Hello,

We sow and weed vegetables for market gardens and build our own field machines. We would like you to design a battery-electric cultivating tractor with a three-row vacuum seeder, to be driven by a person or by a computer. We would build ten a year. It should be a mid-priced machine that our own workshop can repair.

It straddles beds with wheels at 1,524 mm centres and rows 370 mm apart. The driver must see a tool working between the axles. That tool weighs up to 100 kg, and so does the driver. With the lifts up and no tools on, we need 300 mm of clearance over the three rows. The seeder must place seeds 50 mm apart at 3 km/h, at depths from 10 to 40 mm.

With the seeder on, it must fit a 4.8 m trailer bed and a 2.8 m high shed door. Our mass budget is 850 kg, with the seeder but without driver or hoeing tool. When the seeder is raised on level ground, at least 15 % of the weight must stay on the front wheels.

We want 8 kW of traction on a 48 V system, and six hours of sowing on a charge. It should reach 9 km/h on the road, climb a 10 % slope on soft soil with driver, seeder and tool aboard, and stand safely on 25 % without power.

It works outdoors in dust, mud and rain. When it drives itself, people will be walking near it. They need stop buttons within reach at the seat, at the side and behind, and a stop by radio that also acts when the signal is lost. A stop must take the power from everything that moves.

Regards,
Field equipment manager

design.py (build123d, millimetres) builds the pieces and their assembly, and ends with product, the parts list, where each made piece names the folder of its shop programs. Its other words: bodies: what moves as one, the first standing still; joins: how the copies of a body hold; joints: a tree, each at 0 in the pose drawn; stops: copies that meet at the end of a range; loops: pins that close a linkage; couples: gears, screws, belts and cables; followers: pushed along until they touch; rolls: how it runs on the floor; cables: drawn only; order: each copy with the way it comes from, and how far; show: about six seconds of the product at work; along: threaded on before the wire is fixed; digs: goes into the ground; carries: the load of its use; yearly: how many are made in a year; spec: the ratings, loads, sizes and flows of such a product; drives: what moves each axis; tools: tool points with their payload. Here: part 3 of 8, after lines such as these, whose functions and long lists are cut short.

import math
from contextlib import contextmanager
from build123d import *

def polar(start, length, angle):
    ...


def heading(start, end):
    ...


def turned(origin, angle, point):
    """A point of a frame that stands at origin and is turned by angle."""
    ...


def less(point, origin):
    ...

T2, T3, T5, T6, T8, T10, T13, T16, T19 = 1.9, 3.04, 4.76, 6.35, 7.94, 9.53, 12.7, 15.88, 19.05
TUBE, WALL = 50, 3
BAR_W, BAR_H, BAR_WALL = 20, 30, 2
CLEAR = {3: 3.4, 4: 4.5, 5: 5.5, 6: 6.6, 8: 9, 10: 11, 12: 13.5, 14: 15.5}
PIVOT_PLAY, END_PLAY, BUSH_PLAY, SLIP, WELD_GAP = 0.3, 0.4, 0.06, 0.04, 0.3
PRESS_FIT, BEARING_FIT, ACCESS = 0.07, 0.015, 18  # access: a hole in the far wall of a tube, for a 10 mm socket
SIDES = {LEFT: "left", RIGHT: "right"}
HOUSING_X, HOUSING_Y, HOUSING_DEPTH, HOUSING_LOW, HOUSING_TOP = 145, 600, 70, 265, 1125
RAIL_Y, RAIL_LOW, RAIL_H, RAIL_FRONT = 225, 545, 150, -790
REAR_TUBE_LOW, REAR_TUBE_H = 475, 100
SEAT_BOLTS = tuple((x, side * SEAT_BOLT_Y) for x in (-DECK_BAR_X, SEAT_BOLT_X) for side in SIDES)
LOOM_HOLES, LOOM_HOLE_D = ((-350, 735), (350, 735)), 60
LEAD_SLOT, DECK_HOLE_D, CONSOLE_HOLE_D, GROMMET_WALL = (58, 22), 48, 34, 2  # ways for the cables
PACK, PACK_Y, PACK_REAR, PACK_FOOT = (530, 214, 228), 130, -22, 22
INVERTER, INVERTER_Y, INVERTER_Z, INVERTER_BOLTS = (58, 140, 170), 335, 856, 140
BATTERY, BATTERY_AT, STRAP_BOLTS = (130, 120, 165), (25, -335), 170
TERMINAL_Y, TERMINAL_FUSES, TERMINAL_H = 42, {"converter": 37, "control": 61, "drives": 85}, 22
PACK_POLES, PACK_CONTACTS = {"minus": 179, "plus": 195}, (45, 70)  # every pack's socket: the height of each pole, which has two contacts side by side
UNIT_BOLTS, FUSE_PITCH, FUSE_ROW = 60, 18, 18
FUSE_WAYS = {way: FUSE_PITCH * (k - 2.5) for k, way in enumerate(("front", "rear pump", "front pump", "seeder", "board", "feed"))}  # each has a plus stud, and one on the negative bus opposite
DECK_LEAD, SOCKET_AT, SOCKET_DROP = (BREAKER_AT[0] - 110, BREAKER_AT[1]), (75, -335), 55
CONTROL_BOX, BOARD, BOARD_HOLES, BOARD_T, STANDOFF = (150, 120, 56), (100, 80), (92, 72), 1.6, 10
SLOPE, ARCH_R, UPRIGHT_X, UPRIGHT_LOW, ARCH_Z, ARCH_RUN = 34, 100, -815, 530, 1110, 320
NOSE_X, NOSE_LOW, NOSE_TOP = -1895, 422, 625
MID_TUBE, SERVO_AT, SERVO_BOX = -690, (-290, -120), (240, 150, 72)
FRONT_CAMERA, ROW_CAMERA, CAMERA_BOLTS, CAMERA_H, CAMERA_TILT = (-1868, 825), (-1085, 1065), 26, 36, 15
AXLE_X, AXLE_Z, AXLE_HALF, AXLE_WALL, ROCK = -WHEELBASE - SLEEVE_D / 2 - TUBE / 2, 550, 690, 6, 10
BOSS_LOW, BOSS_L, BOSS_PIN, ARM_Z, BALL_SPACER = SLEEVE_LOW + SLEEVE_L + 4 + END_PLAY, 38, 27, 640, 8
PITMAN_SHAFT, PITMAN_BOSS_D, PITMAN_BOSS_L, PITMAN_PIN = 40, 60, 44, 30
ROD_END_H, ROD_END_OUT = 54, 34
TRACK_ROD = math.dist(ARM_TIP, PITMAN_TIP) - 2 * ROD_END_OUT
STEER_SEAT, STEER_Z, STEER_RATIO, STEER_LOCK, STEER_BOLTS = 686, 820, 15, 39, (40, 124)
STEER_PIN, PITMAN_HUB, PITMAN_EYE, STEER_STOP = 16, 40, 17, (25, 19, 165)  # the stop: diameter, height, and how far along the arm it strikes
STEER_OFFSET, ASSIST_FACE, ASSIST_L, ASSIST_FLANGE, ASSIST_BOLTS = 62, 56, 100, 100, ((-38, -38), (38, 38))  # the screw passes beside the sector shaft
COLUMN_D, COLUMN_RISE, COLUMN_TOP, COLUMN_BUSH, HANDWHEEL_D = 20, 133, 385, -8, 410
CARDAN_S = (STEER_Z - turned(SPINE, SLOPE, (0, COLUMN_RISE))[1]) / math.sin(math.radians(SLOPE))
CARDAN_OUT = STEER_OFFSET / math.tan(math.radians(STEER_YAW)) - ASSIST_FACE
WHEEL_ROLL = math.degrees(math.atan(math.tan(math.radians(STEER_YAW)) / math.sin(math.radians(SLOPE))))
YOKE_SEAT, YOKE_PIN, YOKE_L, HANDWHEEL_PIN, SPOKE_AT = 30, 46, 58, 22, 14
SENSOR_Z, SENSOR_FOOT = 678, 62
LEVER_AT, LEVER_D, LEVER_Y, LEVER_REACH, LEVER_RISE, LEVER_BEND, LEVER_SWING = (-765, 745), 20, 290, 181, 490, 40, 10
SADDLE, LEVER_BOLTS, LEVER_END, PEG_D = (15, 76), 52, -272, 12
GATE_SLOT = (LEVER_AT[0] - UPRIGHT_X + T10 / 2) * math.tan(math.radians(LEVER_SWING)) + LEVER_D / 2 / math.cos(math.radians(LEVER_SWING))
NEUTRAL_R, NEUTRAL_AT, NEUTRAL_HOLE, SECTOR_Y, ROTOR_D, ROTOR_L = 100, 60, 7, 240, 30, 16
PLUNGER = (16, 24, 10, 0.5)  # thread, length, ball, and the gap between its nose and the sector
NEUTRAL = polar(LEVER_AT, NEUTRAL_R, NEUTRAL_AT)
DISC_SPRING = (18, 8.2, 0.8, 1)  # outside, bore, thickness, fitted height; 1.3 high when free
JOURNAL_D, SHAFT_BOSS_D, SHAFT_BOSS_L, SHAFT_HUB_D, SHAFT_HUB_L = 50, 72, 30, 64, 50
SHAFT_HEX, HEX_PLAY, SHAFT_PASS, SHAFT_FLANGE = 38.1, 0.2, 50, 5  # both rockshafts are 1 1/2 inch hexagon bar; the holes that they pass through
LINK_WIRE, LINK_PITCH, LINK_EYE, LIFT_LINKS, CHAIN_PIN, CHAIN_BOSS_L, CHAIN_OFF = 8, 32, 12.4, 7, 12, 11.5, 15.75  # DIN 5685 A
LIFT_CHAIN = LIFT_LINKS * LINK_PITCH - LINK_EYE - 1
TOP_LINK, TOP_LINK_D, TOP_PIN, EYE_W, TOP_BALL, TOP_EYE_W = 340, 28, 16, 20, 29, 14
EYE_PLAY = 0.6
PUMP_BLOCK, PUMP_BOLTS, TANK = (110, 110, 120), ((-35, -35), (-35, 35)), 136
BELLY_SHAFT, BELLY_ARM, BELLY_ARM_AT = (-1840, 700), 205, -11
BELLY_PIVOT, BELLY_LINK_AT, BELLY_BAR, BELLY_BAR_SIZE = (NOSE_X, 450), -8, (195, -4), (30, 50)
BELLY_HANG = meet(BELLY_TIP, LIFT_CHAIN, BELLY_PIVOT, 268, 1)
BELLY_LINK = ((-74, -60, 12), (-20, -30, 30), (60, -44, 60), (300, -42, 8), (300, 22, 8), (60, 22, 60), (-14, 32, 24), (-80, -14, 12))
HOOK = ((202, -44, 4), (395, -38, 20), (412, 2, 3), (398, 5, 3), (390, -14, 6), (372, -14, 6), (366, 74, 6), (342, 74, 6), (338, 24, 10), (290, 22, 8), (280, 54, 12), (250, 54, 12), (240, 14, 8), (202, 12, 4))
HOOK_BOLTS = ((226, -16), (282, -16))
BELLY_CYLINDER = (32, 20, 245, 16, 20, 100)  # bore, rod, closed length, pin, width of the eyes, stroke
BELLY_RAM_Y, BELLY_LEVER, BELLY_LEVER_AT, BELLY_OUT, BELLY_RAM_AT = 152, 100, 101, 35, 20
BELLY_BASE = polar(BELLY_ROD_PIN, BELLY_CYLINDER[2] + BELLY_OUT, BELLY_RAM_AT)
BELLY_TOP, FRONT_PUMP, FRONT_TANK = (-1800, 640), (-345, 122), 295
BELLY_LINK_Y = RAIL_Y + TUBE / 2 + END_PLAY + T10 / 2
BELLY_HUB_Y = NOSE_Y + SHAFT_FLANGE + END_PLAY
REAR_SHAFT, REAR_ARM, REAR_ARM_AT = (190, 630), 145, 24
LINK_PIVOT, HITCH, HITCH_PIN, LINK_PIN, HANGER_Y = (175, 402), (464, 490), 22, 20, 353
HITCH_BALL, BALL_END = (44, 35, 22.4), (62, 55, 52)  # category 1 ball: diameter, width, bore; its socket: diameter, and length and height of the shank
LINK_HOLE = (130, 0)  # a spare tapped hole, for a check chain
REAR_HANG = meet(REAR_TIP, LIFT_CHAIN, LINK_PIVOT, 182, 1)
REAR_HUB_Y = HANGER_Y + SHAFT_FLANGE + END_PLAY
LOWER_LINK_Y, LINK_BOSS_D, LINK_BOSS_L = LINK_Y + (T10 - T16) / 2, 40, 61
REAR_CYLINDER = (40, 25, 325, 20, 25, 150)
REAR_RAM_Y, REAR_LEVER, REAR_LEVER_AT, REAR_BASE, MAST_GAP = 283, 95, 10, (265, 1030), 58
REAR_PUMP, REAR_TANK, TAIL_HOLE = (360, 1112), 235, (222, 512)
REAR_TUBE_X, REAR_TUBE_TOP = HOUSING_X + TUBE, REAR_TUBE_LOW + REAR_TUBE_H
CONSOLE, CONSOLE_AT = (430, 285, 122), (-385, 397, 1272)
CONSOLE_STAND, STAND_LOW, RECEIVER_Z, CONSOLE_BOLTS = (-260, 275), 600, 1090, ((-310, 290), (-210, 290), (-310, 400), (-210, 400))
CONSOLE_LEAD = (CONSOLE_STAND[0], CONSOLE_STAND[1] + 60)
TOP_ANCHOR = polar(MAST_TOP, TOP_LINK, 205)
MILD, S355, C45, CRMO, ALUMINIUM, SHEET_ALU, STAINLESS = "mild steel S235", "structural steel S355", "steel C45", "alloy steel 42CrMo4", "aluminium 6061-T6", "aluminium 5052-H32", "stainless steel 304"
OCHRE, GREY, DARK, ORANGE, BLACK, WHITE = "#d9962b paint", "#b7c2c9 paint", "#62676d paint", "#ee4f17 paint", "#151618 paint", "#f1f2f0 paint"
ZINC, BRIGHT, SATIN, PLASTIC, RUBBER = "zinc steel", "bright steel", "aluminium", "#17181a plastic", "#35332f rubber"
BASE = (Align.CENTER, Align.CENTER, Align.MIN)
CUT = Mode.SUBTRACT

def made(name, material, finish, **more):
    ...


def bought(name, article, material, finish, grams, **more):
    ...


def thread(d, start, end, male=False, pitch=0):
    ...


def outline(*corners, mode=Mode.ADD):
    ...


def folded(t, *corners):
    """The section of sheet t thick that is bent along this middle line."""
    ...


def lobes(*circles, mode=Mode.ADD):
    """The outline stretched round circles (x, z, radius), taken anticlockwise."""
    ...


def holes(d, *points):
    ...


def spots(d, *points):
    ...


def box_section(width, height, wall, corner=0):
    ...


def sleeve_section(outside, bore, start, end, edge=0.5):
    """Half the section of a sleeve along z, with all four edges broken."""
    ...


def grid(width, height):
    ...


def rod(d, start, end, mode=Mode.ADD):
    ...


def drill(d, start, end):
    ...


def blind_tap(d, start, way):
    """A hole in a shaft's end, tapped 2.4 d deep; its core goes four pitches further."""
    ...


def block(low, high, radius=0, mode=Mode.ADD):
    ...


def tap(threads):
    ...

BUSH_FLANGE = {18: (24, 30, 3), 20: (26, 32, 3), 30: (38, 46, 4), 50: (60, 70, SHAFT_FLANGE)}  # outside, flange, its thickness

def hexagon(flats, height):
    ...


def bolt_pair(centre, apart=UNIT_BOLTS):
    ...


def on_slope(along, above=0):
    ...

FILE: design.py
@made("Track rod", MILD, BLACK)
def make_track_rod():
    with BuildPart() as bar:
        with BuildSketch(Plane.XZ):
            end = [(0, 35), (5.1, 32), (5.1, 25), (6, 25), (6, 0), (9, 0)]
            outline(*end, *((r, TRACK_ROD - z) for r, z in end[::-1]))
        revolve(axis=Axis.Z)
    return bar.part


ROD_END = "rod end M12, male, right-hand, bore 12, 19 kN"


@bought("Rod end body", ROD_END, "zinc steel", ZINC, 59, threads=[thread(12, (0, 0, -ROD_END_H), (0, 0, -21), True)])
def make_rod_end_body():
    with BuildPart() as body:
        rod(32, (0, -6, 0), (0, 6, 0))
        rod(11.9, (0, 0, -10), (0, 0, -21))
        rod(12, (0, 0, -21), (0, 0, -ROD_END_H))
        Sphere(11.15, mode=CUT)
    return body.part


@bought("Rod end ball", ROD_END, "bearing steel", "chrome", 26)
def make_rod_end_ball():
    with BuildPart() as ball:
        Sphere(11.11)
        Box(30, 16, 30, mode=Mode.INTERSECT)
        drill(12, (0, -8, 0), (0, 8, 0))
    return ball.part


STEERING_GEAR = "recirculating-ball steering gearbox 15:1, 1200 N m, 62 mm centres, 40 mm sector shaft"
ASSIST = "steering assist motor 12 V 400 W with 16:1 worm and torque sensor, 35 N m"
CARDAN_JOINT = "universal joint 36 mm, bores 20, to 45 degrees"
ASSIST_TAPS = [thread(8, (0, y, z), (12, y, z)) for y, z in ASSIST_BOLTS]
SECTOR_R, SCREW_END = STEER_OFFSET - 17, -62


@bought("Steering gear housing", STEERING_GEAR, "cast iron", BLACK, 7200)
def make_steering_gear_housing():
    """Its origin is on the sector shaft, under its foot; the screw lies along x."""
    y, z = -STEER_OFFSET, STEER_Z - STEER_SEAT
    with BuildPart() as housing:
        with BuildSketch():
            RectangleRounded(84, 148, 10)
            holes(CLEAR[8], *grid(*STEER_BOLTS))
        extrude(amount=10)
        rod(80, (0, 0, 0), (0, 0, z))
        rod(2 * SECTOR_R + 18, (0, 0, z - 30), (0, 0, z + 26))
        rod(74, (SCREW_END - 10, y, z), (ASSIST_FACE, y, z))
        with BuildSketch(Plane.YZ.offset(ASSIST_FACE)):
            with Locations((y, z)):
                RectangleRounded(ASSIST_FLANGE, ASSIST_FLANGE, 10)
            holes(CLEAR[8], *((y + a, z + b) for a, b in ASSIST_BOLTS))
        extrude(amount=-10)
        drill(PITMAN_SHAFT + 0.2, (0, 0, 0), (0, 0, 20))
        drill(64, (0, 0, 20), (0, 0, z))
        drill(2 * SECTOR_R + 4, (0, 0, z - 16), (0, 0, z + 16))
        drill(32.2, (SCREW_END - 1, y, z), (ASSIST_FACE, y, z))
        drill(40.2, (SCREW_END + 4, y, z), (SCREW_END + 12, y, z))
    return housing.part


@bought("Steering gear output", STEERING_GEAR, "steel", BRIGHT, 4400)
def make_steering_gear_output():
    z, pin = STEER_Z - STEER_SEAT, BOSS_LOW + PITMAN_PIN - STEER_SEAT
    with BuildPart() as output:
        rod(PITMAN_SHAFT, (0, 0, BOSS_LOW - STEER_SEAT), (0, 0, 21))
        rod(63, (0, 0, 20.2), (0, 0, z))
        rod(2 * SECTOR_R, (0, 0, z - 15.8), (0, 0, z + 15.8))  # the sector
        drill(STEER_PIN, (-PITMAN_SHAFT, 0, pin), (PITMAN_SHAFT, 0, pin))
    return output.part


@bought("Steering gear input", STEERING_GEAR, "steel", BRIGHT, 700)
def make_steering_gear_input():
    """Its origin is on its axis, in the motor's face."""
    end = SCREW_END - ASSIST_FACE
    with BuildPart() as screw:
        rod(32, (end, 0, 0), (-2, 0, 0))
        rod(40, (end + 4.1, 0, 0), (end + 11.9, 0, 0))
        drill(COLUMN_D, (-30, 0, 0), (0, 0, 0))
        block((-30, -3, 0), (0, 3, 12.8), mode=CUT)
    return screw.part


@bought("Steering motor", ASSIST, "aluminium, steel and copper", BLACK, 5200, threads=ASSIST_TAPS)
def make_steering_motor():
    with BuildPart() as unit:
        with BuildSketch(Plane.YZ):
            RectangleRounded(ASSIST_FLANGE, ASSIST_FLANGE, 10)
        extrude(amount=12)
        rod(92, (0, 0, 0), (ASSIST_L - 20, 0, 0))
        rod(50, (0, 0, 0), (ASSIST_L, 0, 0))
        block((12, -44, -88), (ASSIST_L - 12, 44, 20), 10)
        rod(72, (ASSIST_L - 14, -70, -52), (ASSIST_L - 14, 104, -52))
        rod(40, (ASSIST_L - 14, -78, -52), (ASSIST_L - 14, 0, -52))
        drill(COLUMN_D + 0.2, (0, 0, 0), (ASSIST_L, 0, 0))
        drill(70, (30, 0, 0), (50, 0, 0))
        tap(ASSIST_TAPS)
    return unit.part


@bought("Steering motor shaft", ASSIST, "steel", BRIGHT, 700)
def make_steering_motor_shaft():
    with BuildPart() as shaft:
        rod(COLUMN_D, (-28, 0, 0), (CARDAN_OUT - YOKE_SEAT, 0, 0))
        rod(69, (30.2, 0, 0), (49.8, 0, 0))  # the worm wheel
        block((-26, -3, 0), (-4, 3, 12.5))
        drill(6, (CARDAN_OUT - YOKE_PIN, -20, 0), (CARDAN_OUT - YOKE_PIN, 20, 0))
    return shaft.part


@bought("Cardan yoke", CARDAN_JOINT, "steel", ZINC, 190)
def make_cardan_yoke():
    with BuildPart() as yoke:
        with BuildSketch(Plane.XZ):
            outline((-9, 28), (-9, -9, 8.9), (9, -9, 8.9), (9, 28))
            holes(10.1, (0, 0))
        extrude(amount=18, both=True)
        block((-10, -13, -10), (10, 13, 24), mode=CUT)
        rod(36, (0, 0, 26), (0, 0, YOKE_L))
        drill(COLUMN_D, (0, 0, YOKE_SEAT), (0, 0, YOKE_L))
        drill(6, (0, -20, YOKE_PIN), (0, 20, YOKE_PIN))
    return yoke.part


@bought("Cardan cross", CARDAN_JOINT, "steel", BRIGHT, 60)
def make_cardan_cross():
    with BuildPart() as cross:
        for way in (Vector(1, 0, 0), Vector(0, 1, 0)):
            rod(10, way * -18, way * 18)
            rod(13, way * -12.9, way * 12.9)
        Box(14, 14, 14)
    return cross.part


@made("Steering column", C45, "#a08d84 steel")
def make_steering_column():
    length = COLUMN_TOP - CARDAN_S - YOKE_SEAT
    with BuildPart() as column:
        rod(COLUMN_D, (0, 0, 0), (0, 0, length))
        for z in (YOKE_PIN - YOKE_SEAT, length - HANDWHEEL_PIN):
            drill(6, (0, -COLUMN_D, z), (0, COLUMN_D, z))
    return column.part

@bought("Steering wheel", "three-spoke steering wheel 410 mm, bore 20", "plastic on a steel core", PLASTIC, 1700)
def make_steering_wheel():
    r, dish = HANDWHEEL_D / 2 - 11, 32
    with BuildPart() as wheel:
        with BuildSketch(Plane.XZ):
            outline((COLUMN_D / 2, -40), (20, -40), (21, -10), (42, 4, 6), (40, 28, 10), (0, 32), (0, 0), (COLUMN_D / 2, 0))
            with Locations((r, dish)):
                RectangleRounded(22, 23, 10)
        revolve(axis=Axis.Z)
        for k in range(3):
            angle = SPOKE_AT - WHEEL_ROLL + 120 * k
            root, tip = Vector(*polar((0, 0), 26, angle), 14), Vector(*polar((0, 0), r - 2, angle), dish - 1)
            rod(15, root, tip)
            for end, way, flare, length in ((root, tip - root, 12, 70), (tip, root - tip, 10, 34)):  # each spoke flares into hub and rim
                with Locations(Plane(end, z_dir=way)):
                    Cone(flare, 7, length, align=BASE)
        drill(6, (0, -30, -HANDWHEEL_PIN), (0, 30, -HANDWHEEL_PIN))
    return wheel.part


# It stands on the right sleeve's gusset and reaches over the kingpin
@made("Sensor bracket", MILD, OCHRE)
def make_sensor_bracket():
    top = SENSOR_Z + T5 / 2 - AXLE_Z - TUBE / 2 - T5
    with BuildPart() as bracket:
        with BuildSketch(Plane.YZ):
            folded(T5, (-SENSOR_FOOT, 0), (-SENSOR_FOOT, top), (18, top))
        extrude(amount=15, both=True)
        drill(12, (0, 0, top - T5), (0, 0, top + T5))
    return bracket.part


# It reads a magnet on the right kingpin
@bought("Angle sensor", "Hall-effect angle sensor M12, 5 V, sealed", "brass and plastic", PLASTIC, 35, threads=[thread(12, (0, 0, 0), (0, 0, -7), True)])
def make_angle_sensor():
    head = hexagon(17, 6)
    with BuildPart() as sensor:
        rod(12, (0, 0, 0), (0, 0, -7))
        add(head)
        rod(12, (0, 0, 0), (0, 0, 16))
    return sensor.part


@bought("Sensor magnet", "diametric magnet 10 x 2", "neodymium", "nickel", 1.2)
def make_sensor_magnet():
    with BuildPart() as magnet:
        Cylinder(5, 2, align=BASE)
    return magnet.part


CAMERA_TAPS = [thread(5, (x, y, 0), (x, y, 10)) for x, y in bolt_pair((0, 0), CAMERA_BOLTS)]


# One camera looks ahead and one down at the rows
@bought("Camera", "machine vision camera, global shutter, IP67, 12 V 3 W", "aluminium", BLACK, 160, threads=CAMERA_TAPS)
def make_camera():
    """It looks along +y."""
    with BuildPart() as camera:
        block((-20, -22, 0), (20, 22, CAMERA_H), 3)
        rod(28, (0, 0, CAMERA_H / 2), (0, 46, CAMERA_H / 2))
        drill(20, (0, 44, CAMERA_H / 2), (0, 46, CAMERA_H / 2))
        tap(CAMERA_TAPS)
    return camera.part


# ---------------------------------------------------------------- speed lever


@made("Speed lever", S355, BLACK)
def make_speed_lever():
    with BuildPart() as lever:
        with BuildLine() as middle:
            FilletPolyline((0, LEVER_END, 0), (0, LEVER_Y, 0), (-LEVER_REACH, LEVER_Y, 0), (-LEVER_REACH, LEVER_Y, LEVER_RISE), radius=LEVER_BEND)
        with BuildSketch(Plane((0, LEVER_END, 0), z_dir=(0, 1, 0))):
            Circle(LEVER_D / 2)
        sweep(path=middle.wire())
    return lever.part


@bought("Lever grip", "push-on grip for 20 mm rod", "rubber", "black rubber", 30)
def make_lever_grip():
    with BuildPart() as grip:
        with BuildSketch(Plane.XZ):
            outline((0.485 * LEVER_D, -45), (LEVER_D / 2 + 3, -45), (LEVER_D / 2 + 5, 30, 9), (0, 30), (0, 0), (0.485 * LEVER_D, 0))
        revolve(axis=Axis.Z)
    return grip.part


@made("Lever saddle", "acetal (POM)", "white plastic")
def make_lever_saddle():
    """Disc springs press two of them on the lever, which they hold by friction."""
    gap = LEVER_AT[0] - UPRIGHT_X - TUBE / 2 - T10 - SADDLE[0]
    with BuildPart() as saddle:
        with BuildSketch(Plane.XZ):
            with Locations((gap + SADDLE[0] / 2, 0)):
                RectangleRounded(*SADDLE, 2)
            holes(LEVER_D, (0, 0))
        extrude(amount=T19 / 2, both=True)
        for z, _ in bolt_pair((0, 0), LEVER_BOLTS):
            drill(CLEAR[8], (0, 0, z), (2 * SADDLE[0], 0, z))
    return saddle.part


LEVER_SENSOR = "Hall-effect rotary sensor, hollow shaft 20 with set screw, 5 V, two channels"
LEVER_TAPS = [thread(5, (0, y, 0), (0, y, 10)) for y in (-26, 26)]
ROTOR_TAP = [thread(6, (ROTOR_D / 2, 0, 5 - ROTOR_L), (LEVER_D / 2 - 1, 0, 5 - ROTOR_L))]


# It reads the speed lever at its left end
@bought("Lever sensor", LEVER_SENSOR, "plastic", PLASTIC, 75, threads=LEVER_TAPS)
def make_lever_sensor():
    with BuildPart() as sensor:
        block((-20, -36, 0), (36, 36, 30), 4)
        drill(ROTOR_D - 3.9, (0, 0, 0), (0, 0, 22))
        drill(ROTOR_D + 0.2, (0, 0, 9.9), (0, 0, 14.1))
        tap(LEVER_TAPS)
    return sensor.part


# It is screwed fast to the lever while that stands in neutral
@bought("Lever sensor rotor", LEVER_SENSOR, "aluminium and magnet", SATIN, 30, threads=ROTOR_TAP)
def make_lever_sensor_rotor():
    with BuildPart() as rotor:
        rod(ROTOR_D, (0, 0, -ROTOR_L), (0, 0, -0.3))
        rod(ROTOR_D - 4, (0, 0, -ROTOR_L), (0, 0, 21))
        rod(ROTOR_D, (0, 0, 10), (0, 0, 14))  # the magnet ring
        drill(LEVER_D, (0, 0, -ROTOR_L), (0, 0, 21))
        tap(ROTOR_TAP)
    return rotor.part


# Welded to the lever; in neutral the plunger's ball drops into its hole, and 20 N more at the grip lift it out
@made("Neutral sector", S355, BLACK)
def make_neutral_sector():
    with BuildPart() as sector:
        with BuildSketch(Plane.XZ):
            lobes((0, 0, LEVER_D), *((*polar((0, 0), NEUTRAL_R, way * (LEVER_SWING + 2)), 14) for way in (-1, 1)))
            holes(LEVER_D + WELD_GAP, (0, 0))
            holes(NEUTRAL_HOLE, (NEUTRAL_R, 0))
        extrude(amount=T6 / 2, both=True)
    return sector.part


# It stands on the right upright, behind the sector
@made("Plunger lug", MILD, OCHRE)
def make_plunger_lug():
    x = UPRIGHT_X + TUBE / 2 - NEUTRAL[0]
    with BuildPart() as lug:
        with BuildSketch(Plane.XZ):
            outline((x, -28), (18, -18, 16), (18, 18, 16), (x, 28))
            holes(PLUNGER[0], (0, 0))
        extrude(amount=T13 / 2, both=True)
    return lug.part


BALL_PLUNGER = "spring ball plunger M16 x 24, 10 mm ball, 50 to 110 N over 3.5 mm"
BALL_OUT = PLUNGER[3] - math.sqrt(PLUNGER[2] ** 2 - NEUTRAL_HOLE**2) / 2  # the ball's centre from the nose, in neutral


@bought("Plunger body", BALL_PLUNGER, "steel", "blackened steel", 24, threads=[thread(PLUNGER[0], (0, 0, 0), (0, 0, -PLUNGER[1]), True)])
def make_plunger_body():
    d, length, ball, _ = PLUNGER
    with BuildPart() as body:
        with BuildSketch(Plane.XZ):
            outline((0, -length), (d / 2 - 1, -length), (d / 2, 1 - length), (d / 2, -1), (d / 2 - 1, 0), (ball / 2 - 0.1, 0), (ball / 2 - 0.1, -0.6), (ball / 2 + 0.05, -0.6), (ball / 2 + 0.05, -15), (0, -15))
        revolve(axis=Axis.Z)
        block((-d, -1.25, -length), (d, 1.25, 3 - length), mode=CUT)
    return body.part


@bought("Plunger ball", BALL_PLUNGER, "bearing steel", "chrome", 4)
def make_plunger_ball():
    with BuildPart() as ball:
        Sphere(PLUNGER[2] / 2)
    return ball.part


@made("Lever sensor plate", MILD, WHITE)
def make_lever_sensor_plate():
    with BuildPart() as plate:
        with BuildSketch(Plane.XZ):
            outline((UPRIGHT_X - 20 - LEVER_AT[0], -42, 3), (24, -42, 3), (24, 42, 3), (UPRIGHT_X - 20 - LEVER_AT[0], 42, 3))
            holes(ROTOR_D + 2, (0, 0))
            holes(CLEAR[5], *((0, one["from"][1]) for one in LEVER_TAPS))
        extrude(amount=T3 / 2, both=True)
    return plate.part


@made("Lever pad", MILD, OCHRE)
def make_lever_pad():
    with BuildPart() as pad:
        with BuildSketch(Plane.YZ):
            RectangleRounded(T19, SADDLE[1] + 4, 3)
            holes(8, (0, -LEVER_BOLTS / 2), (0, LEVER_BOLTS / 2))
        extrude(amount=T10)
    return pad.part


# The lever swings between its two prongs
@made("Lever gate", MILD, OCHRE)
def make_lever_gate():
    throat, end, half = LEVER_Y - RAIL_Y - TUBE / 2 - LEVER_D / 2 - 4, LEVER_Y - RAIL_Y - TUBE / 2 + LEVER_D / 2 + 6, GATE_SLOT + 20
    with BuildPart() as gate:
        with BuildSketch(Plane.YZ):
            prong = [(0, half), (end, half, 12), (end, GATE_SLOT, 3), (throat, GATE_SLOT, 4)]
            outline(*prong, *((y, -z, *radius) for y, z, *radius in prong[::-1]))
        extrude(amount=T10 / 2, both=True)
    return gate.part


@bought("Disc spring", "disc spring 18 x 8.2 x 0.8, free height 1.3, 600 N at 1.0", "spring steel", "blackened steel", 1)
def make_disc_spring():
    outside, bore, t, height = DISC_SPRING
    with BuildPart() as spring:
        with BuildSketch(Plane.XZ):
            outline((outside / 2, 0), (outside / 2, t), (bore / 2 + 2, height), (bore / 2, height), (bore / 2, height - t), (outside / 2 - 1, 0))
        revolve(axis=Axis.Z)
    return spring.part

# ---------------------------------------------------------------- parts of both lifts


@made("Rockshaft boss", S355, OCHRE)
def make_rockshaft_boss():
    with BuildPart() as boss:
        with BuildSketch(Plane.XZ):
            sleeve_section(SHAFT_BOSS_D, BUSH_FLANGE[JOURNAL_D][0], 0, SHAFT_BOSS_L)
        revolve(axis=Axis.Z)
    return boss.part


def turned_rockshaft_hub():
    with BuildPart() as blank:
        with BuildSketch(Plane.XZ):
            sleeve_section(SHAFT_HUB_D, int(SHAFT_HEX), -SHAFT_HUB_L / 2, SHAFT_HUB_L / 2)
        revolve(axis=Axis.Z)
    return blank.part


def broached(blank):
    """A hub with the rockshaft's hexagon through it; two flats face along y."""
    with BuildPart() as hub:
        add(blank)
        with BuildSketch():
            RegularPolygon((SHAFT_HEX + HEX_PLAY) / 2, 6, major_radius=False)
        extrude(amount=2 * SHAFT_HUB_L, both=True, mode=CUT)
    return hub.part


# The ram's two levers are welded on it in a jig that clocks them to its flats; a set screw keeps its place on the shaft
@made("Rockshaft hub", S355, DARK)
def make_rockshaft_hub():
    blank = broached(turned_rockshaft_hub())
    with BuildPart() as hub:
        add(blank)
        drill(6, (0, 0, 0), (0, SHAFT_HUB_D, 0))
    return hub.part


def turned_arm_hub():
    """Its origin is in the shoulder that faces the bush."""
    r, journal, outside, end = int(SHAFT_HEX) / 2, JOURNAL_D / 2, SHAFT_HUB_D / 2, -SHAFT_BOSS_L
    with BuildPart() as blank:
        with BuildSketch(Plane.XZ):
            outline((r, end), (journal - 1, end), (journal, end + 1), (journal, 0), (outside - 0.5, 0), (outside, 0.5), (outside, SHAFT_HUB_L - 0.5), (outside - 0.5, SHAFT_HUB_L), (r, SHAFT_HUB_L))
        revolve(axis=Axis.Z)
    return blank.part


# A lift arm is welded on it in the same way; its neck is the journal that runs in the bush
@made("Arm hub", S355, DARK)
def make_arm_hub():
    return broached(turned_arm_hub())


# It has no hole or keyway under load, and the ram bends it across its flats. Under the seeder at 2.5 g, or at the relief
# valve's pressure, bending and torque together stay under 290 MPa, and the hubs press on the flats with under 160
def make_rockshaft(hub_y):
    end = hub_y + SHAFT_HUB_L
    with BuildPart() as shaft:
        with BuildSketch(Plane.XZ):
            RegularPolygon(SHAFT_HEX / 2, 6, major_radius=False, rotation=90)
        extrude(amount=end, both=True)
        for way in SIDES:
            blind_tap(10, (0, way * end, 0), (0, -way, 0))
    return shaft.part


def make_crank(length, tip, hole, t):
    with BuildPart() as crank:
        with BuildSketch(Plane.XZ):
            lobes((0, 0, SHAFT_HUB_D / 2 + 8), (length, 0, tip))
            holes(SHAFT_HUB_D + WELD_GAP, (0, 0))
            holes(hole, (length, 0))
        extrude(amount=t / 2, both=True)
    return crank.part


# Welded to its arm or link on the screw, it carries the shoulder right up to the chain
@made("Chain boss", S355, DARK)
def make_chain_boss():
    with BuildPart() as boss:
        with BuildSketch(Plane.XZ):
            sleeve_section(24, CHAIN_PIN + SLIP, 0, CHAIN_BOSS_L, 0.3)
        revolve(axis=Axis.Z)
    return boss.part


@made("Hook boss", S355, ZINC)
def make_hook_boss():
    return make_chain_boss()


@bought("Lift chain", "welded link chain DIN 5685 A 8 x 32, 7 links, with 12 mm thimbles", "steel", ZINC, 270)
def make_lift_chain():
    """Its end links lie in the side view, on pins at x = 0 and at its length."""
    straight, r = LINK_PITCH - LINK_EYE - 1, (LINK_EYE + LINK_WIRE) / 2
    with BuildPart() as link:
        with BuildLine(Plane.XZ):
            CenterArc((0, 0), r, 90, 180)
            Line((0, -r), (straight, -r))
            CenterArc((straight, 0), r, -90, 180)
            Line((straight, r), (0, r))
        with BuildSketch(Plane((0, 0, r), z_dir=(1, 0, 0))):
            Circle(LINK_WIRE / 2)
        sweep()
    with BuildPart() as chain:
        for k in range(LIFT_LINKS):
            with Locations(Location((k * LINK_PITCH, 0, 0), (90 * (k % 2), 0, 0))):
                add(link.part)
        for x in (0, LIFT_CHAIN):
            rod(19, (x, -3, 0), (x, 3, 0))
            drill(LINK_EYE + 0.1, (x, -LINK_WIRE, 0), (x, LINK_WIRE, 0))
    return chain.part


BALL_LINK = "adjustable top link with lock nut, 340 between two ball ends, bore 16"


@bought("Top link", BALL_LINK, "steel", DARK, 1130)
def make_top_link():
    with BuildPart() as link:
        rod(16, (12, 0, 0), (TOP_LINK - 12, 0, 0))
        rod(TOP_LINK_D, (60, 0, 0), (TOP_LINK - 60, 0, 0))
        with BuildSketch(Plane.YZ.offset(50)):
            RegularPolygon(13, 6, major_radius=False)
        extrude(amount=10)
        for x in (0, TOP_LINK):
            rod(38, (x, -TOP_EYE_W / 2, 0), (x, TOP_EYE_W / 2, 0))
            with Locations((x, 0, 0)):
                Sphere(TOP_BALL / 2 + 0.1, mode=CUT)
        drill(8, (TOP_LINK / 2, -EYE_W, 0), (TOP_LINK / 2, EYE_W, 0))
    return link.part


@bought("Top link ball", BALL_LINK, "steel", ZINC, 60)
def make_top_link_ball():
    return make_eye_ball(TOP_BALL, EYE_W, TOP_PIN + PIVOT_PLAY)


PISTON_START, PISTON_L, GLAND = 46, 24, 40


def make_barrel(cylinder):
    """Its eye is on the origin and its rod leaves along +x; the ports point to +z."""
    bore, stem, closed, pin, width, stroke = cylinder
    with BuildPart() as barrel:
        rod(2 * pin, (0, -width / 2, 0), (0, width / 2, 0))
        rod(width - 2, (0, 0, 0), (32, 0, 0))
        rod(bore + 10, (32, 0, 0), (closed - GLAND, 0, 0))
        for x in (PISTON_START, closed - GLAND - 24):
            rod(18, (x, 0, 0), (x, 0, bore / 2 + 16))
        drill(bore, (PISTON_START, 0, 0), (PISTON_START + PISTON_L + stroke, 0, 0))
        drill(stem + 0.1, (PISTON_START, 0, 0), (closed, 0, 0))
        drill(pin + PIVOT_PLAY, (0, -width, 0), (0, width, 0))
    return barrel.part


def make_ram(cylinder):
    """Its eye is on the origin and its piston lies toward -x."""
    bore, stem, closed, pin, width, _ = cylinder
    with BuildPart() as ram:
        rod(2 * pin, (0, -width / 2, 0), (0, width / 2, 0))
        rod(width - 2, (0, 0, 0), (-26, 0, 0))
        rod(stem, (-26, 0, 0), (PISTON_START - closed, 0, 0))
        rod(bore - 0.1, (PISTON_START - closed, 0, 0), (PISTON_START + PISTON_L - closed, 0, 0))
        drill(pin + PIVOT_PLAY, (0, -width, 0), (0, width, 0))
    return ram.part


POWER_PACK = "hydraulic power unit 12 V 0.8 kW, 1.6 l/min, 16 MPa, with start relay, 4/3 solenoid valve, load-holding and relief valves"
FRONT_PACK, REAR_PACK = f"{POWER_PACK}, 3 l tank", f"{POWER_PACK}, 2.5 l tank"
PUMP_TAPS = [thread(10, (x, -PUMP_BLOCK[1] / 2, z), (x, 18 - PUMP_BLOCK[1] / 2, z)) for x, z in PUMP_BOLTS]
PUMP_X, PUMP_Y, PUMP_Z = (size / 2 for size in PUMP_BLOCK)
VALVE_LEVELS, PUMP_PORTS, PUMP_STUDS = (-28, 18), (-20, 20), (-28, 28)


@bought("Front pump block", FRONT_PACK, "aluminium", SATIN, 3600, threads=PUMP_TAPS)
def make_pump_block():
    """The tank stands on +z, the motor on -x, and the valves on +x and +y."""
    with BuildPart() as valve:
        block((-PUMP_X, -PUMP_Y, -PUMP_Z), (PUMP_X, PUMP_Y, PUMP_Z - 12), 3)
        rod(2 * PUMP_X - 4, (0, 0, 0), (0, 0, PUMP_Z))
        for level in VALVE_LEVELS:
            rod(22, (0, 0, level), (0, PUMP_Y + 52, level))
            rod(18, (0, -20, level), (PUMP_X + 14, -20, level))
        for port in PUMP_PORTS:
            rod(17, (port, 0, 0), (port, 0, -PUMP_Z - 14))
        tap(PUMP_TAPS)
    return valve.part


@bought("Rear pump block", REAR_PACK, "aluminium", SATIN, 3600, threads=PUMP_TAPS)
def make_rear_pump_block():
    body = make_pump_block()
    with BuildPart() as valve:
        add(body)
        for level in VALVE_LEVELS:  # the caps of its load-holding valves
            with BuildSketch(Plane.XY.offset(level).moved(Pos(8, -PUMP_Y, 0))):
                outline((0, 0), (0, -62), (19, -62, 4), (19, -14), (14, -14), (14, 0))
            revolve(axis=Axis((8, 0, level), (0, 1, 0)))
    return valve.part


@bought("Rear valve coils", REAR_PACK, "copper and plastic", PLASTIC, 480)
@bought("Front valve coils", FRONT_PACK, "copper and plastic", PLASTIC, 480)
def make_valve_coils():
    with BuildPart() as coils:
        block((-34, PUMP_Y + 8, VALVE_LEVELS[0] - 12), (-12, PUMP_Y + 34, VALVE_LEVELS[1] + 12), 2)  # their plug
        for level in VALVE_LEVELS:
            rod(38, (0, PUMP_Y, level), (0, PUMP_Y + 46, level))
            drill(22, (0, PUMP_Y, level), (0, PUMP_Y + 46, level))
    return coils.part


@bought("Rear pump motor", REAR_PACK, "steel and copper", BLACK, 3900)
@bought("Front pump motor", FRONT_PACK, "steel and copper", BLACK, 3900)
def make_pump_motor():
    with BuildPart() as motor:
        with BuildSketch(Plane((-PUMP_X, 0, 0), x_dir=(0, 1, 0), z_dir=(0, 0, 1))):
            outline((0, 0), (50, 0), (50, 10), (47, 10), (47, 100), (50, 100), (50, 120, 8), (20, 120), (18, 127), (0, 127))
        revolve(axis=Axis.X)
        for y in PUMP_STUDS:
            rod(8, (-PUMP_X - 110, y, 0), (-PUMP_X - 136, y, 0))
    return motor.part


def make_tank(length):
    with BuildPart() as tank:
        with BuildSketch(Plane.XY.offset(PUMP_Z)):
            outline(*((*polar((0, 0), TANK / 2 / math.cos(math.radians(27)), 90 * k + turn), 14) for k in range(4) for turn in (-27, 27)))
        extrude(amount=length)
        fillet(tank.faces().sort_by(Axis.Z)[-1].edges(), 6)
        block((-44, -44, PUMP_Z + 3), (44, 44, PUMP_Z + length - 3), 8, CUT)
    return tank.part


@bought("Front tank", FRONT_PACK, "HDPE, with oil", "#232528 plastic", 3400)
def make_front_tank():
    return make_tank(FRONT_TANK)


@bought("Rear tank", REAR_PACK, "HDPE, with oil", PLASTIC, 2800)
def make_rear_tank():
    return make_tank(REAR_TANK)


# ---------------------------------------------------------------- belly lift

BELLY_RAM = "double-acting hydraulic cylinder 32/20 x 100, 16 MPa, with position sensor"


# The belly cylinder lies along the right slope
@bought("Belly barrel", BELLY_RAM, "steel", BLACK, 1310)
def make_belly_barrel():
    return make_barrel(BELLY_CYLINDER)


@bought("Belly ram", BELLY_RAM, "steel", "chrome", 720)
def make_belly_ram():
    return make_ram(BELLY_CYLINDER)


@made("Belly rockshaft", CRMO, BRIGHT)
def make_belly_rockshaft():
    return make_rockshaft(BELLY_HUB_Y)


@made("Belly arm", S355, DARK)
def make_belly_arm():
    return make_crank(BELLY_ARM, 17, 10, T10)


@made("Belly lever", S355, DARK)
def make_belly_lever():
    return make_crank(BELLY_LEVER, 19, BELLY_CYLINDER[3] + PIVOT_PLAY, T8)


@made("Barrel lug", MILD, OCHRE)
def make_barrel_lug():
    """Its origin is on the cylinder's pin, and its x runs up the slope."""
    along, above = turned((0, 0), -SLOPE, less(BELLY_BASE, on_slope(MID_TUBE, TUBE / 2)))
    with BuildPart() as lug:
        with BuildSketch(Plane.XZ):
            outline((-along - 22, -above), (-along + 22, -above), (21, 21, 20), (-23, 21, 20))
            holes(BELLY_CYLINDER[3] + PIVOT_PLAY, (0, 0))
        extrude(amount=T8 / 2, both=True)
    return lug.part


@made("Belly top lug", MILD, OCHRE)
def make_belly_top_lug():
    x, z = less((NOSE_X + TUBE / 2, NOSE_TOP), BELLY_TOP)
    with BuildPart() as lug:
        with BuildSketch(Plane.XZ):
            outline((x, z - TUBE + 4), (24, -20, 20), (24, 28, 20), (x, z - 2))
            holes(TOP_PIN + PIVOT_PLAY, (0, 0))
        extrude(amount=T8 / 2, both=True)
    return lug.part


COLLAR_D, COLLAR_L, COLLAR_FLANGE = 24, T10 + 2 * END_PLAY, 4


# Its bolt draws it tight to the post, and the belly link turns on it
@made("Pivot collar", C45, ZINC)
def make_pivot_collar():
    r, top = COLLAR_D / 2, COLLAR_L + COLLAR_FLANGE
    with BuildPart() as collar:
        with BuildSketch(Plane.XZ):
            outline((8.25, 0), (r - 0.5, 0), (r, 0.5), (r, COLLAR_L), (18, COLLAR_L), (18, top - 0.5), (17.5, top), (8.25, top))
        revolve(axis=Axis.Z)
    return collar.part


@made("Belly link", S355, DARK)
def make_belly_link():
    with BuildPart() as link:
        with BuildSketch(Plane.XZ):
            outline(*BELLY_LINK)
            holes(COLLAR_D + PIVOT_PLAY, (0, 0))
            holes(10, *HOOK_BOLTS)
        extrude(amount=T10 / 2, both=True)
    return link.part


@made("Belly cross bar", S355, DARK)
def make_belly_cross_bar():
    with BuildPart() as bar:
        with BuildSketch(Plane.XZ):
            box_section(*BELLY_BAR_SIZE, BAR_WALL)
        extrude(amount=BELLY_LINK_Y - T10 / 2, both=True)
    return bar.part


BELLY_EYE = turned((0, 0), -BELLY_LINK_AT, less(BELLY_HANG, BELLY_PIVOT))


@made("Tool hook", S355, ZINC)
def make_tool_hook():
    with BuildPart() as hook:
        with BuildSketch(Plane.XZ):
            outline(*HOOK)
            holes(CLEAR[10], *HOOK_BOLTS)
            holes(10, BELLY_EYE)
        extrude(amount=T10 / 2, both=True)
    return hook.part


# ---------------------------------------------------------------- rear lift

REAR_RAM = "double-acting hydraulic cylinder 40/25 x 150, 16 MPa, with position sensor"


# The rear cylinder stands behind the right housing
@bought("Rear barrel", REAR_RAM, "steel", BLACK, 2300)
def make_rear_barrel():
    return make_barrel(REAR_CYLINDER)


@bought("Rear ram", REAR_RAM, "steel", "chrome", 1450)
def make_rear_ram():
    return make_ram(REAR_CYLINDER)


@made("Rear rockshaft", CRMO, BRIGHT)
def make_rear_rockshaft():
    return make_rockshaft(REAR_HUB_Y)


@made("Rear arm", S355, OCHRE)
def make_rear_arm():
    return make_crank(REAR_ARM, 19, 10, T10)


@made("Rear lever", S355, DARK)
def make_rear_lever():
    return make_crank(REAR_LEVER, 22, REAR_CYLINDER[3] + PIVOT_PLAY, T8)


def round_rockshaft(*corners):
    """The outline of a plate that stands on the rear cross tube, about the rockshaft."""
    outline(*(less(corner, REAR_SHAFT) for corner in ((HOUSING_X, REAR_TUBE_TOP), (REAR_TUBE_X, REAR_TUBE_TOP), *corners)))


@made("Hanger", MILD, OCHRE)
def make_hanger():
    with BuildPart() as hanger:
        with BuildSketch(Plane.XZ):
            round_rockshaft((REAR_TUBE_X, 490), (370, 490, 6), (370, 550, 6), (236, 550, 12), (236, 676, 38), (HOUSING_X, 690))
            holes(SHAFT_BOSS_D + WELD_GAP, (0, 0))
            holes(14, less(TAIL_HOLE, REAR_SHAFT))
        extrude(amount=T10 / 2, both=True)
    return hanger.part


def make_mast(head, pump_bolts):
    with BuildPart() as mast:
        with BuildSketch(Plane.XZ):
            round_rockshaft((228, 596, 20), (228, 930, 60), *head)
            holes(SHAFT_PASS, (0, 0))
            holes(REAR_CYLINDER[3] + PIVOT_PLAY, less(REAR_BASE, REAR_SHAFT))
            for bolt in pump_bolts:
                holes(CLEAR[10], less(turned(REAR_PUMP, 0, bolt), REAR_SHAFT))
        extrude(amount=T10 / 2, both=True)
    return mast.part


@made("Cylinder mast", MILD, OCHRE)
def make_cylinder_mast():
    return make_mast(((296, 1005, 20), (296, 1060, 25), (HOUSING_X, 1060, 8)), ())


@made("Pump mast", MILD, OCHRE)
def make_pump_mast():
    return make_mast(((345, 1040, 20), (345, 1165, 12), (290, 1165, 12), (HOUSING_X, 1075, 8)), PUMP_BOLTS)


@made("Eye spacer", MILD, OCHRE)
def make_eye_spacer():
    with BuildPart() as spacer:
        with BuildSketch(Plane.XZ):
            sleeve_section(34, 20.5, 0, (MAST_GAP - REAR_CYLINDER[4]) / 2 - EYE_PLAY)
        revolve(axis=Axis.Z)
    return spacer.part


# The top link is pinned between two of them
@made("Top link lug", MILD, OCHRE)
def make_top_link_lug():
    x, z = TOP_ANCHOR
    with BuildPart() as lug:
        with BuildSketch(Plane.XZ):
            round_rockshaft((REAR_TUBE_X, 485), (222, 485, 8), (x + 30, z + 14, 24), (x - 14, z + 36, 24), (HOUSING_X, 690))
            holes(SHAFT_PASS, (0, 0))
            holes(TOP_PIN + PIVOT_PLAY, less(TOP_ANCHOR, REAR_SHAFT))
        extrude(amount=T8 / 2, both=True)
    return lug.part


@made("Lower link lug", MILD, OCHRE)
def make_lower_link_lug():
    top = REAR_TUBE_LOW - LINK_PIVOT[1]
    with BuildPart() as lug:
        with BuildSketch(Plane.XZ):
            outline((-26, top), (-26, -26, 24), (28, -26, 24), (17, top))
            holes(LINK_PIN + PIVOT_PLAY, (0, 0))
        extrude(amount=T10 / 2, both=True)
    return lug.part


LINK_AT, LINK_L = heading(LINK_PIVOT, HITCH), math.dist(LINK_PIVOT, HITCH)


@made("Lower link", S355, DARK)
def make_lower_link():
    eye = turned((0, 0), -LINK_AT, less(REAR_HANG, LINK_PIVOT))
    with BuildPart() as link:
        with BuildSketch(Plane.XZ):
            lobes((0, 0, LINK_BOSS_D / 2 + 14), (LINK_L, 0, 25))
            spots(36, eye)
            holes(LINK_BOSS_D + WELD_GAP, (0, 0))
            with Locations((LINK_L, 0)):
                Rectangle(2 * BALL_END[1], 2 * BALL_END[2], mode=CUT)
            holes(10, eye, LINK_HOLE)
        extrude(amount=T16 / 2, both=True)
    return link.part


LINK_END = "weld-on lower link ball end, category 1, bore 22.4, ball 35 wide"


# The ball tilts by 12 degrees, to find the pin and to let the seeder roll
@bought("Link end socket", LINK_END, S355, DARK, 330)
def make_link_end_socket():
    outside, length, height = BALL_END
    with BuildPart() as socket:
        with BuildSketch(Plane.XZ):
            Circle(outside / 2)
            Rectangle(length, height, align=(Align.MAX, Align.CENTER))
        extrude(amount=T16 / 2, both=True)
        Sphere(HITCH_BALL[0] / 2 + 0.1, mode=CUT)
    return socket.part


def make_eye_ball(d, width, bore):
    with BuildPart() as ball:
        Sphere(d / 2)
        Box(2 * d, width, 2 * d, mode=Mode.INTERSECT)
        drill(bore, (0, -width, 0), (0, width, 0))
    return ball.part


@bought("Link end ball", LINK_END, "steel", ZINC, 220)
def make_link_end_ball():
    return make_eye_ball(*HITCH_BALL)


# Its two bushes stand well apart, so that the link needs no sway chain
@made("Lower link boss", S355, DARK)
def make_lower_link_boss():
    return make_pivot_boss(LINK_BOSS_L, LINK_BOSS_D, LINK_PIN)


# ---------------------------------------------------------------- electrics


def foot_taps(apart=UNIT_BOLTS, d=6):
    return [thread(d, (x, y, 0), (x, y, 2 * d)) for x, y in bolt_pair((0, 0), apart)]


def make_unit(size, terminals, taps):
    """A cased unit that stands on z = 0, with its terminal studs on top."""
    length, width, height = size
    with BuildPart() as unit:
        block((-length / 2, -width / 2, 0), (length / 2, width / 2, height), 3)
        for x, y in terminals:
            rod(9, (x, y, height), (x, y, height + 8))
        tap(taps)
    return unit.part


# Two packs slide into the box from behind
@bought("Battery pack", "LiFePO4 pack 51.2 V 100 Ah, 200 A, with cell monitoring, thermistors, fuse and charging socket", "cells in a steel case", "#26282b paint", 48000)
def make_battery_pack():
    """Its origin is under the hole in its foot."""
    length, width, height = PACK
    with BuildPart() as pack:
        block((-PACK_FOOT - length, -width / 2, 0), (-PACK_FOOT, width / 2, height), 4)
        block((-PACK_FOOT - 5, -25, 0), (16, 25, 5))
        drill(CLEAR[10], (0, 0, 0), (0, 0, 5))
        block((-PACK_FOOT - 5, -75, 120), (10, 75, 136), 3)  # the handle
        block((-PACK_FOOT, -60, 110), (-2, 60, 140), mode=CUT)
        block((-PACK_FOOT - 5, 30, 170), (-4, 85, 204), 2)  # the power socket
        for y in PACK_CONTACTS:
            for z in PACK_POLES.values():
                rod(12, (-4, y, z), (0, y, z))
    return pack.part


def make_grommet(length, width, t):
    """It lines a hole or slot in a wall that lies under z = 0."""
    with BuildPart() as grommet:
        for z, height, offset, mode in ((0, 2, 2, Mode.ADD), (-t, t, 0, Mode.ADD), (-t - 2, 2, 0.7, Mode.ADD), (-t - 2, t + 4, -GROMMET_WALL, CUT)):
            with BuildSketch(Plane.XY.offset(z)) as section:
                if length > width:
                    SlotOverall(length + 2 * offset, width + 2 * offset)
                else:
                    Circle(width / 2 + offset)
            extrude(section.sketch, amount=height, mode=mode)
    return grommet.part


@bought("Loom grommet", "open grommet for a 60 mm hole in 3 mm sheet", "rubber", "black rubber", 5)
def make_loom_grommet():
    return make_grommet(LOOM_HOLE_D, LOOM_HOLE_D, T3)


@bought("Deck grommet", "open grommet for a 48 mm hole in 3 mm sheet", "rubber", "black rubber", 4)
def make_deck_grommet():
    return make_grommet(DECK_HOLE_D, DECK_HOLE_D, T3)


@bought("Console grommet", "open grommet for a 34 mm hole in a 9.5 mm wall", "rubber", "black rubber", 4)
def make_console_grommet():
    return make_grommet(CONSOLE_HOLE_D, CONSOLE_HOLE_D, T3 + T6)


@bought("Motor lead grommet", "oval grommet for a 58 x 22 slot in 6 mm plate", "rubber", "black rubber", 4)
def make_motor_lead_grommet():
    return make_grommet(*LEAD_SLOT, T6)


CONNECTOR = "implement connector, 9 poles, 60 A, CAN and stop loop, with a locking ring and a bridging cap"


# The seeder is unplugged here, under the deck
@bought("Implement socket", CONNECTOR, "plastic", PLASTIC, 260, threads=foot_taps())
def make_implement_socket():
    with BuildPart() as socket:
        block((-42, -26, 0), (42, 26, SOCKET_DROP + 22), 3)
        tap(foot_taps())
    return socket.part


@bought("Implement plug", CONNECTOR, "plastic", PLASTIC, 180)
def make_implement_plug():
    with BuildPart() as plug:
        with BuildSketch(Plane((42, 0, SOCKET_DROP))):
            outline((0, 0), (0, 21), (46, 21), (48, 17), (90, 13), (90, 0))
        revolve(axis=Axis((0, 0, SOCKET_DROP), (1, 0, 0)))
    return plug.part


# One for each motor, on the wall of the bay
@bought("Inverter", "traction inverter 48 V, 110 A steady, 275 A peak, CAN, with brake output", "aluminium and plastic", PLASTIC, 1900, threads=foot_taps(INVERTER_BOLTS))
def make_inverter():
    return make_unit(INVERTER[::-1], [(-60, y) for y in (-50, -25, 0, 25, 50)], foot_taps(INVERTER_BOLTS))


# It stands in a tray in the bay and feeds pumps, steering and seeder
@bought("Auxiliary battery", "AGM starter battery 12 V 20 Ah, 310 A", "lead and plastic", "#5d8a1f plastic", 6100)
def make_auxiliary_battery():
    return make_unit(BATTERY, bolt_pair((0, TERMINAL_Y), 90), [])


# Every lead leaves the positive post through a fuse of its own size: 80 A to the converter, 30 A to the main switch, 300 A to the drives
@bought("Terminal fuses", "battery post clamp with three bolt-on fuses, 80, 30 and 300 A", "plastic and copper", PLASTIC, 260)
def make_terminal_fuses():
    first, *_, last = TERMINAL_FUSES.values()
    with BuildPart() as fuses:
        block((first - 11, TERMINAL_Y - 11, 0), (last + 11, TERMINAL_Y + 11, TERMINAL_H), 2)
        drill(9, (45, TERMINAL_Y, 0), (45, TERMINAL_Y, 8))
        for x in TERMINAL_FUSES.values():
            rod(9, (x, TERMINAL_Y, TERMINAL_H), (x, TERMINAL_Y, TERMINAL_H + 8))
    return fuses.part


@made("Battery tray", MILD, ZINC)
def make_battery_tray():
    with BuildPart() as tray:
        with BuildSketch():
            RectangleRounded(STRAP_BOLTS + 26, BATTERY[1] + 22, 8)
            RectangleRounded(BATTERY[0] + 0.4, BATTERY[1] + 0.4, 2, mode=CUT)
            holes(CLEAR[6], *bolt_pair((0, 0), STRAP_BOLTS))
        extrude(amount=T6)
    return tray.part


STRAP = (25, 2, 4)  # flat bar, and the radius of its bends
STRAP_X, STRAP_TOP, STRAP_FOOT = BATTERY[0] / 2 + STRAP[1], BATTERY[2] - T6 + STRAP[1] / 2, 30

@made("Battery strap", MILD, ZINC)
def make_battery_strap():
    width, t, radius = STRAP
    half = [(STRAP_X, STRAP_TOP, radius), (STRAP_X, t / 2, radius), (STRAP_X + STRAP_FOOT, t / 2)]
    with BuildPart() as strap:
        with BuildSketch(Plane.XZ):
            folded(t, *((-x, *rest) for x, *rest in half[::-1]), *half)
        extrude(amount=width / 2, both=True)
        for x, y in bolt_pair((0, 0), STRAP_BOLTS):
            drill(CLEAR[6], (x, y, 0), (x, y, t))
    return strap.part


# Contactors, fuses, safety relay and converter lie in the bay
@bought("Contactor", "main contactor 48 V 400 A with precharge and current shunt, 12 V coil", "plastic and copper", PLASTIC, 650, threads=foot_taps())
def make_contactor():
    return make_unit((80, 56, 72), bolt_pair((0, 0), 36), foot_taps())


# The safety relay drops it with the main contactor, which leaves no drive with power
@bought("Drive contactor", "contactor 12 V 300 A, 12 V coil, with a mirror contact", "plastic and copper", PLASTIC, 480, threads=foot_taps())
def make_drive_contactor():
    return make_contactor()


@bought("Fuse block", "five-way fuse block 12 V 300 A with feed stud and negative bus", "plastic and copper", PLASTIC, 380, threads=foot_taps())
def make_fuse_block():
    return make_unit((110, 60, 34), [(x, y) for x in FUSE_WAYS.values() for y in (-FUSE_ROW, FUSE_ROW)], foot_taps())


# It feeds what must stay alive after a stop: safety relay, radio and computer
@bought("Control fuse block", "three-way fuse block 12 V 20 A with negative bus", "plastic and copper", PLASTIC, 90, threads=foot_taps())
def make_control_fuse_block():
    return make_unit((80, 36, 30), [(x, 0) for x in (-27, -9, 9, 27)], foot_taps())


@bought("Safety relay", "two-channel safety relay 12 V with mode input, 3 contacts 6 A", "plastic", "#c9d2dc plastic", 210, threads=foot_taps())
def make_safety_relay():
    return make_unit((80, 46, 90), bolt_pair((0, 0), 50), foot_taps())


@bought("Converter", "isolated DC converter 48 V to 13.8 V, 60 A, with a 30 A fuse in its input lead", "aluminium", SATIN, 1500, threads=foot_taps())
def make_converter():
    return make_unit((150, 110, 48), grid(110, 40), foot_taps())


@bought("Main switch", "battery breaker 48 V 250 A, with a second pole of 20 A and one lever", "plastic and copper", "#7c2420 plastic", 700, threads=foot_taps())
def make_main_switch():
    with BuildPart() as switch:
        add(make_unit((120, 84, 92), grid(70, 40), foot_taps()))
        for x in (-34, 0, 34):
            block((x - 9, -54, 22), (x + 9, -40, 76), 3)
    return switch.part


@bought("Steering controller", "steering motor controller 12 V 60 A, CAN, with three switched outputs and two sensor inputs", "aluminium", SATIN, 1400, threads=foot_taps())
def make_steering_controller():
    return make_unit(SERVO_BOX, [], foot_taps())


LID_T, BOX_WALL, BOX_FLOOR, GLAND_D, ENTRIES = 4, 3, 4, 17, (-32, -11, 11, 32)


def box_taps(size, apart):
    """Two for its mounting screws, four for the lid and four for the board."""
    top = size[2] - LID_T
    return [*(thread(6, (x, y, 0), (x, y, 10)) for x, y in bolt_pair((0, 0), apart)),
            *(thread(4, (x, y, top), (x, y, top - 12)) for x, y in grid(size[0] - 24, size[1] - 24)),
            *(thread(3, (x, y, BOX_FLOOR + STANDOFF), (x, y, BOX_FLOOR + 2)) for x, y in grid(*BOARD_HOLES))]


def make_box(size, apart):
    length, width, top = size[0], size[1], size[2] - LID_T
    with BuildPart() as box:
        with BuildSketch():
            RectangleRounded(length, width, 5)
        extrude(amount=top)
        with BuildSketch(Plane.XY.offset(BOX_FLOOR)):
            Rectangle(length - 2 * BOX_WALL, width - 2 * BOX_WALL)
            with Locations(*grid(length - 18, width - 18)):
                Rectangle(16, 16, mode=CUT)
        extrude(amount=top, mode=CUT)
        for x, y in grid(*BOARD_HOLES):
            rod(7, (x, y, 0), (x, y, BOX_FLOOR + STANDOFF))
        for x, y in bolt_pair((0, 0), apart):
            rod(14, (x, y, 0), (x, y, 11))
        for y in ENTRIES:  # moulded cable entries
            rod(GLAND_D + 3, (BOX_WALL - length / 2, y, 30), (-length / 2 - 8, y, 30))
            drill(GLAND_D, (BOX_WALL - length / 2, y, 30), (-length / 2 - 8, y, 30))
        tap(box_taps(size, apart))
    return box.part


def make_box_lid(size):
    with BuildPart() as lid:
        with BuildSketch():
            RectangleRounded(size[0], size[1], 5)
            holes(CLEAR[4], *grid(size[0] - 24, size[1] - 24))
        extrude(amount=LID_T)
        chamfer(lid.faces().sort_by(Axis.Z)[-1].outer_wire().edges(), 1.5)
    return lid.part


@bought("Control box", "sealed enclosure 150 x 120 x 56, IP66, with cable entries", "polycarbonate", PLASTIC, 240, threads=box_taps(CONTROL_BOX, UNIT_BOLTS))
def make_control_box():
    return make_box(CONTROL_BOX, UNIT_BOLTS)


@bought("Control box lid", "gasketed lid 150 x 120", "polycarbonate", PLASTIC, 85)
def make_control_box_lid():
    return make_box_lid(CONTROL_BOX)


# One in the tractor's control box and one in the seeder's enclosure
@made("Controller board", "FR4", "green")
def make_controller_board():
    with BuildPart() as board:
        with BuildSketch():
            Rectangle(*BOARD)
            holes(3.2, *grid(*BOARD_HOLES))
        extrude(amount=BOARD_T)
    return board.part


# ---------------------------------------------------------------- seat; its origin is on the deck, over the axle

SEAT = "suspension tractor seat with wrap-round back and presence switch"
SEAT_PAN, SEAT_TOP, SEAT_HALF, SEAT_BASE_T = 150, 228, 230, 5
BACK_LOW, BACK_T = 290, 54
SEAT_CHEEK_Y, SEAT_PIVOTS, SEAT_RIVETS = 80, ((-60, 92), (-12, 34)), ((-71, 114), (-50, 119), (-33, 119))
BACK_STATIONS = ((-145, 216, 0, 352, 0), (-120, 222, 0, 370, 0), (-55, 220, 4, 378, 0), (-10, 196, 40, 440, 8), (18, 140, 70, 490, 14), (32, 70, 83, 497, 15))  # x, y, turn, top, lean


@bought("Seat frame", SEAT, "steel", BLACK, 11000)
def make_seat_frame():
    with BuildPart() as frame:
        with BuildSketch():
            outline((-HOUSING_X, -80, 8), (70, -80, 8), (70, 80, 8), (-HOUSING_X, 80, 8))
            holes(CLEAR[8], *SEAT_BOLTS)
        extrude(amount=SEAT_BASE_T)
        with BuildSketch(Plane.XZ.offset(SEAT_CHEEK_Y - 6), Plane.XZ.offset(-SEAT_CHEEK_Y)):  # the cheeks
            outline((-66, 2), (6, 2), (24, 148, 30), (-88, 132, 34))
        extrude(amount=6, dir=(0, -1, 0))
        for x, z in SEAT_PIVOTS:
            rod(24, (x, -SEAT_CHEEK_Y, z), (x, SEAT_CHEEK_Y, z))
        with BuildSketch(Plane.XZ):  # the spring column
            outline((-24, 40, 6), (44, 66, 10), (106, 366, 10), (50, 378, 10))
        extrude(amount=74, both=True)
        rod(34, (80, 0, 360), (88, 0, 402))
        with BuildSketch(Plane((93, 0, 303), x_dir=(62, 0, 300), z_dir=(300, 0, -62))):  # the window of the weight scale
            SlotOverall(70, 24)
        extrude(amount=5, both=True, mode=CUT)
        with BuildSketch(Plane.XZ):  # the arm under the pan, and the back's carrier
            outline((-300, SEAT_PAN - 12), (-60, 78, 20), (14, 120), (54, 330), (44, 330), (32, BACK_LOW), (-6, BACK_LOW), (-6, SEAT_PAN, 10), (-300, SEAT_PAN))
        extrude(amount=34, both=True)
        add(make_seat_back(), mode=CUT)
    return frame.part


def make_round_head(d, height):
    with BuildPart() as head:
        Cylinder(d / 2, height, align=BASE)
        fillet(head.edges().sort_by(Axis.Z)[-1], 0.8 * height)
    return head.part


@bought("Seat pivot head", SEAT, "steel", ZINC, 10)
def make_seat_pivot_head():
    return make_round_head(20, 5)


@bought("Seat rivet", SEAT, "steel", ZINC, 1)
def make_seat_rivet():
    return make_round_head(9, 2.5)


@bought("Seat cushion", SEAT, "foam and vinyl", "#141416 vinyl", 2600)
def make_seat_cushion():
    with BuildPart() as cushion:
        with BuildSketch(Plane.XY.offset(SEAT_PAN)):
            outline((-400, -SEAT_HALF, 70), (-16, -SEAT_HALF, 110), (-16, SEAT_HALF, 110), (-400, SEAT_HALF, 70))
        extrude(amount=SEAT_TOP - SEAT_PAN)
        fillet(cushion.faces().sort_by(Axis.Z)[-1].edges(), 34)
        fillet(cushion.faces().sort_by(Axis.Z)[0].edges(), 18)
        for k in range(-2, 3):  # the flutes
            block((-345, 62 * k - 7, SEAT_TOP - 7), (-90, 62 * k + 7, SEAT_TOP + 10), 5, CUT)
        for x in (-280, -155):  # the seams across them
            rod(10, (x, -140, SEAT_TOP + 1), (x, 140, SEAT_TOP + 1), CUT)
    return cushion.part


@bought("Seat back", SEAT, "foam and vinyl", "#141416 vinyl", 2900)
def make_seat_back():
    stations = [*BACK_STATIONS, *((x, -y, 180 - turn, top, lean) for x, y, turn, top, lean in BACK_STATIONS[::-1])]
    with BuildPart() as back:
        for x, y, turn, top, lean in stations:
            with BuildSketch(Plane((x, y, BACK_LOW), x_dir=(*polar((0, 0), 1, 90 - turn), 0), z_dir=(*polar((0, 0), 1, -turn), 0))):
                RectangleRounded(BACK_T, top - BACK_LOW, 22, rotation=-lean, align=(Align.CENTER, Align.MIN))
        loft()
    return back.part


# ---------------------------------------------------------------- console; its origin is under its middle


@made("Console stand", MILD, OCHRE)
def make_console_stand():
    with BuildPart() as stand:
        with BuildSketch():
            box_section(TUBE, TUBE, WALL)
        extrude(amount=CONSOLE_AT[2] - T6 - STAND_LOW)
        for z, _ in bolt_pair((RECEIVER_Z - STAND_LOW, 0)):
            drill(CLEAR[6], (-TUBE, 0, z), (0, 0, z))
            drill(ACCESS, (0, 0, z), (TUBE, 0, z))
    return stand.part


@made("Console foot", MILD, OCHRE)
def make_console_foot():
    with BuildPart() as foot:
        with BuildSketch():
            outline((-66, -18, 6), (66, -18, 6), (66, 142, 10), (-66, 142, 10))
            holes(CLEAR[8], *(less(bolt, CONSOLE_STAND) for bolt in CONSOLE_BOLTS))
            holes(CONSOLE_HOLE_D, less(CONSOLE_LEAD, CONSOLE_STAND))
        extrude(amount=T6)
    return foot.part
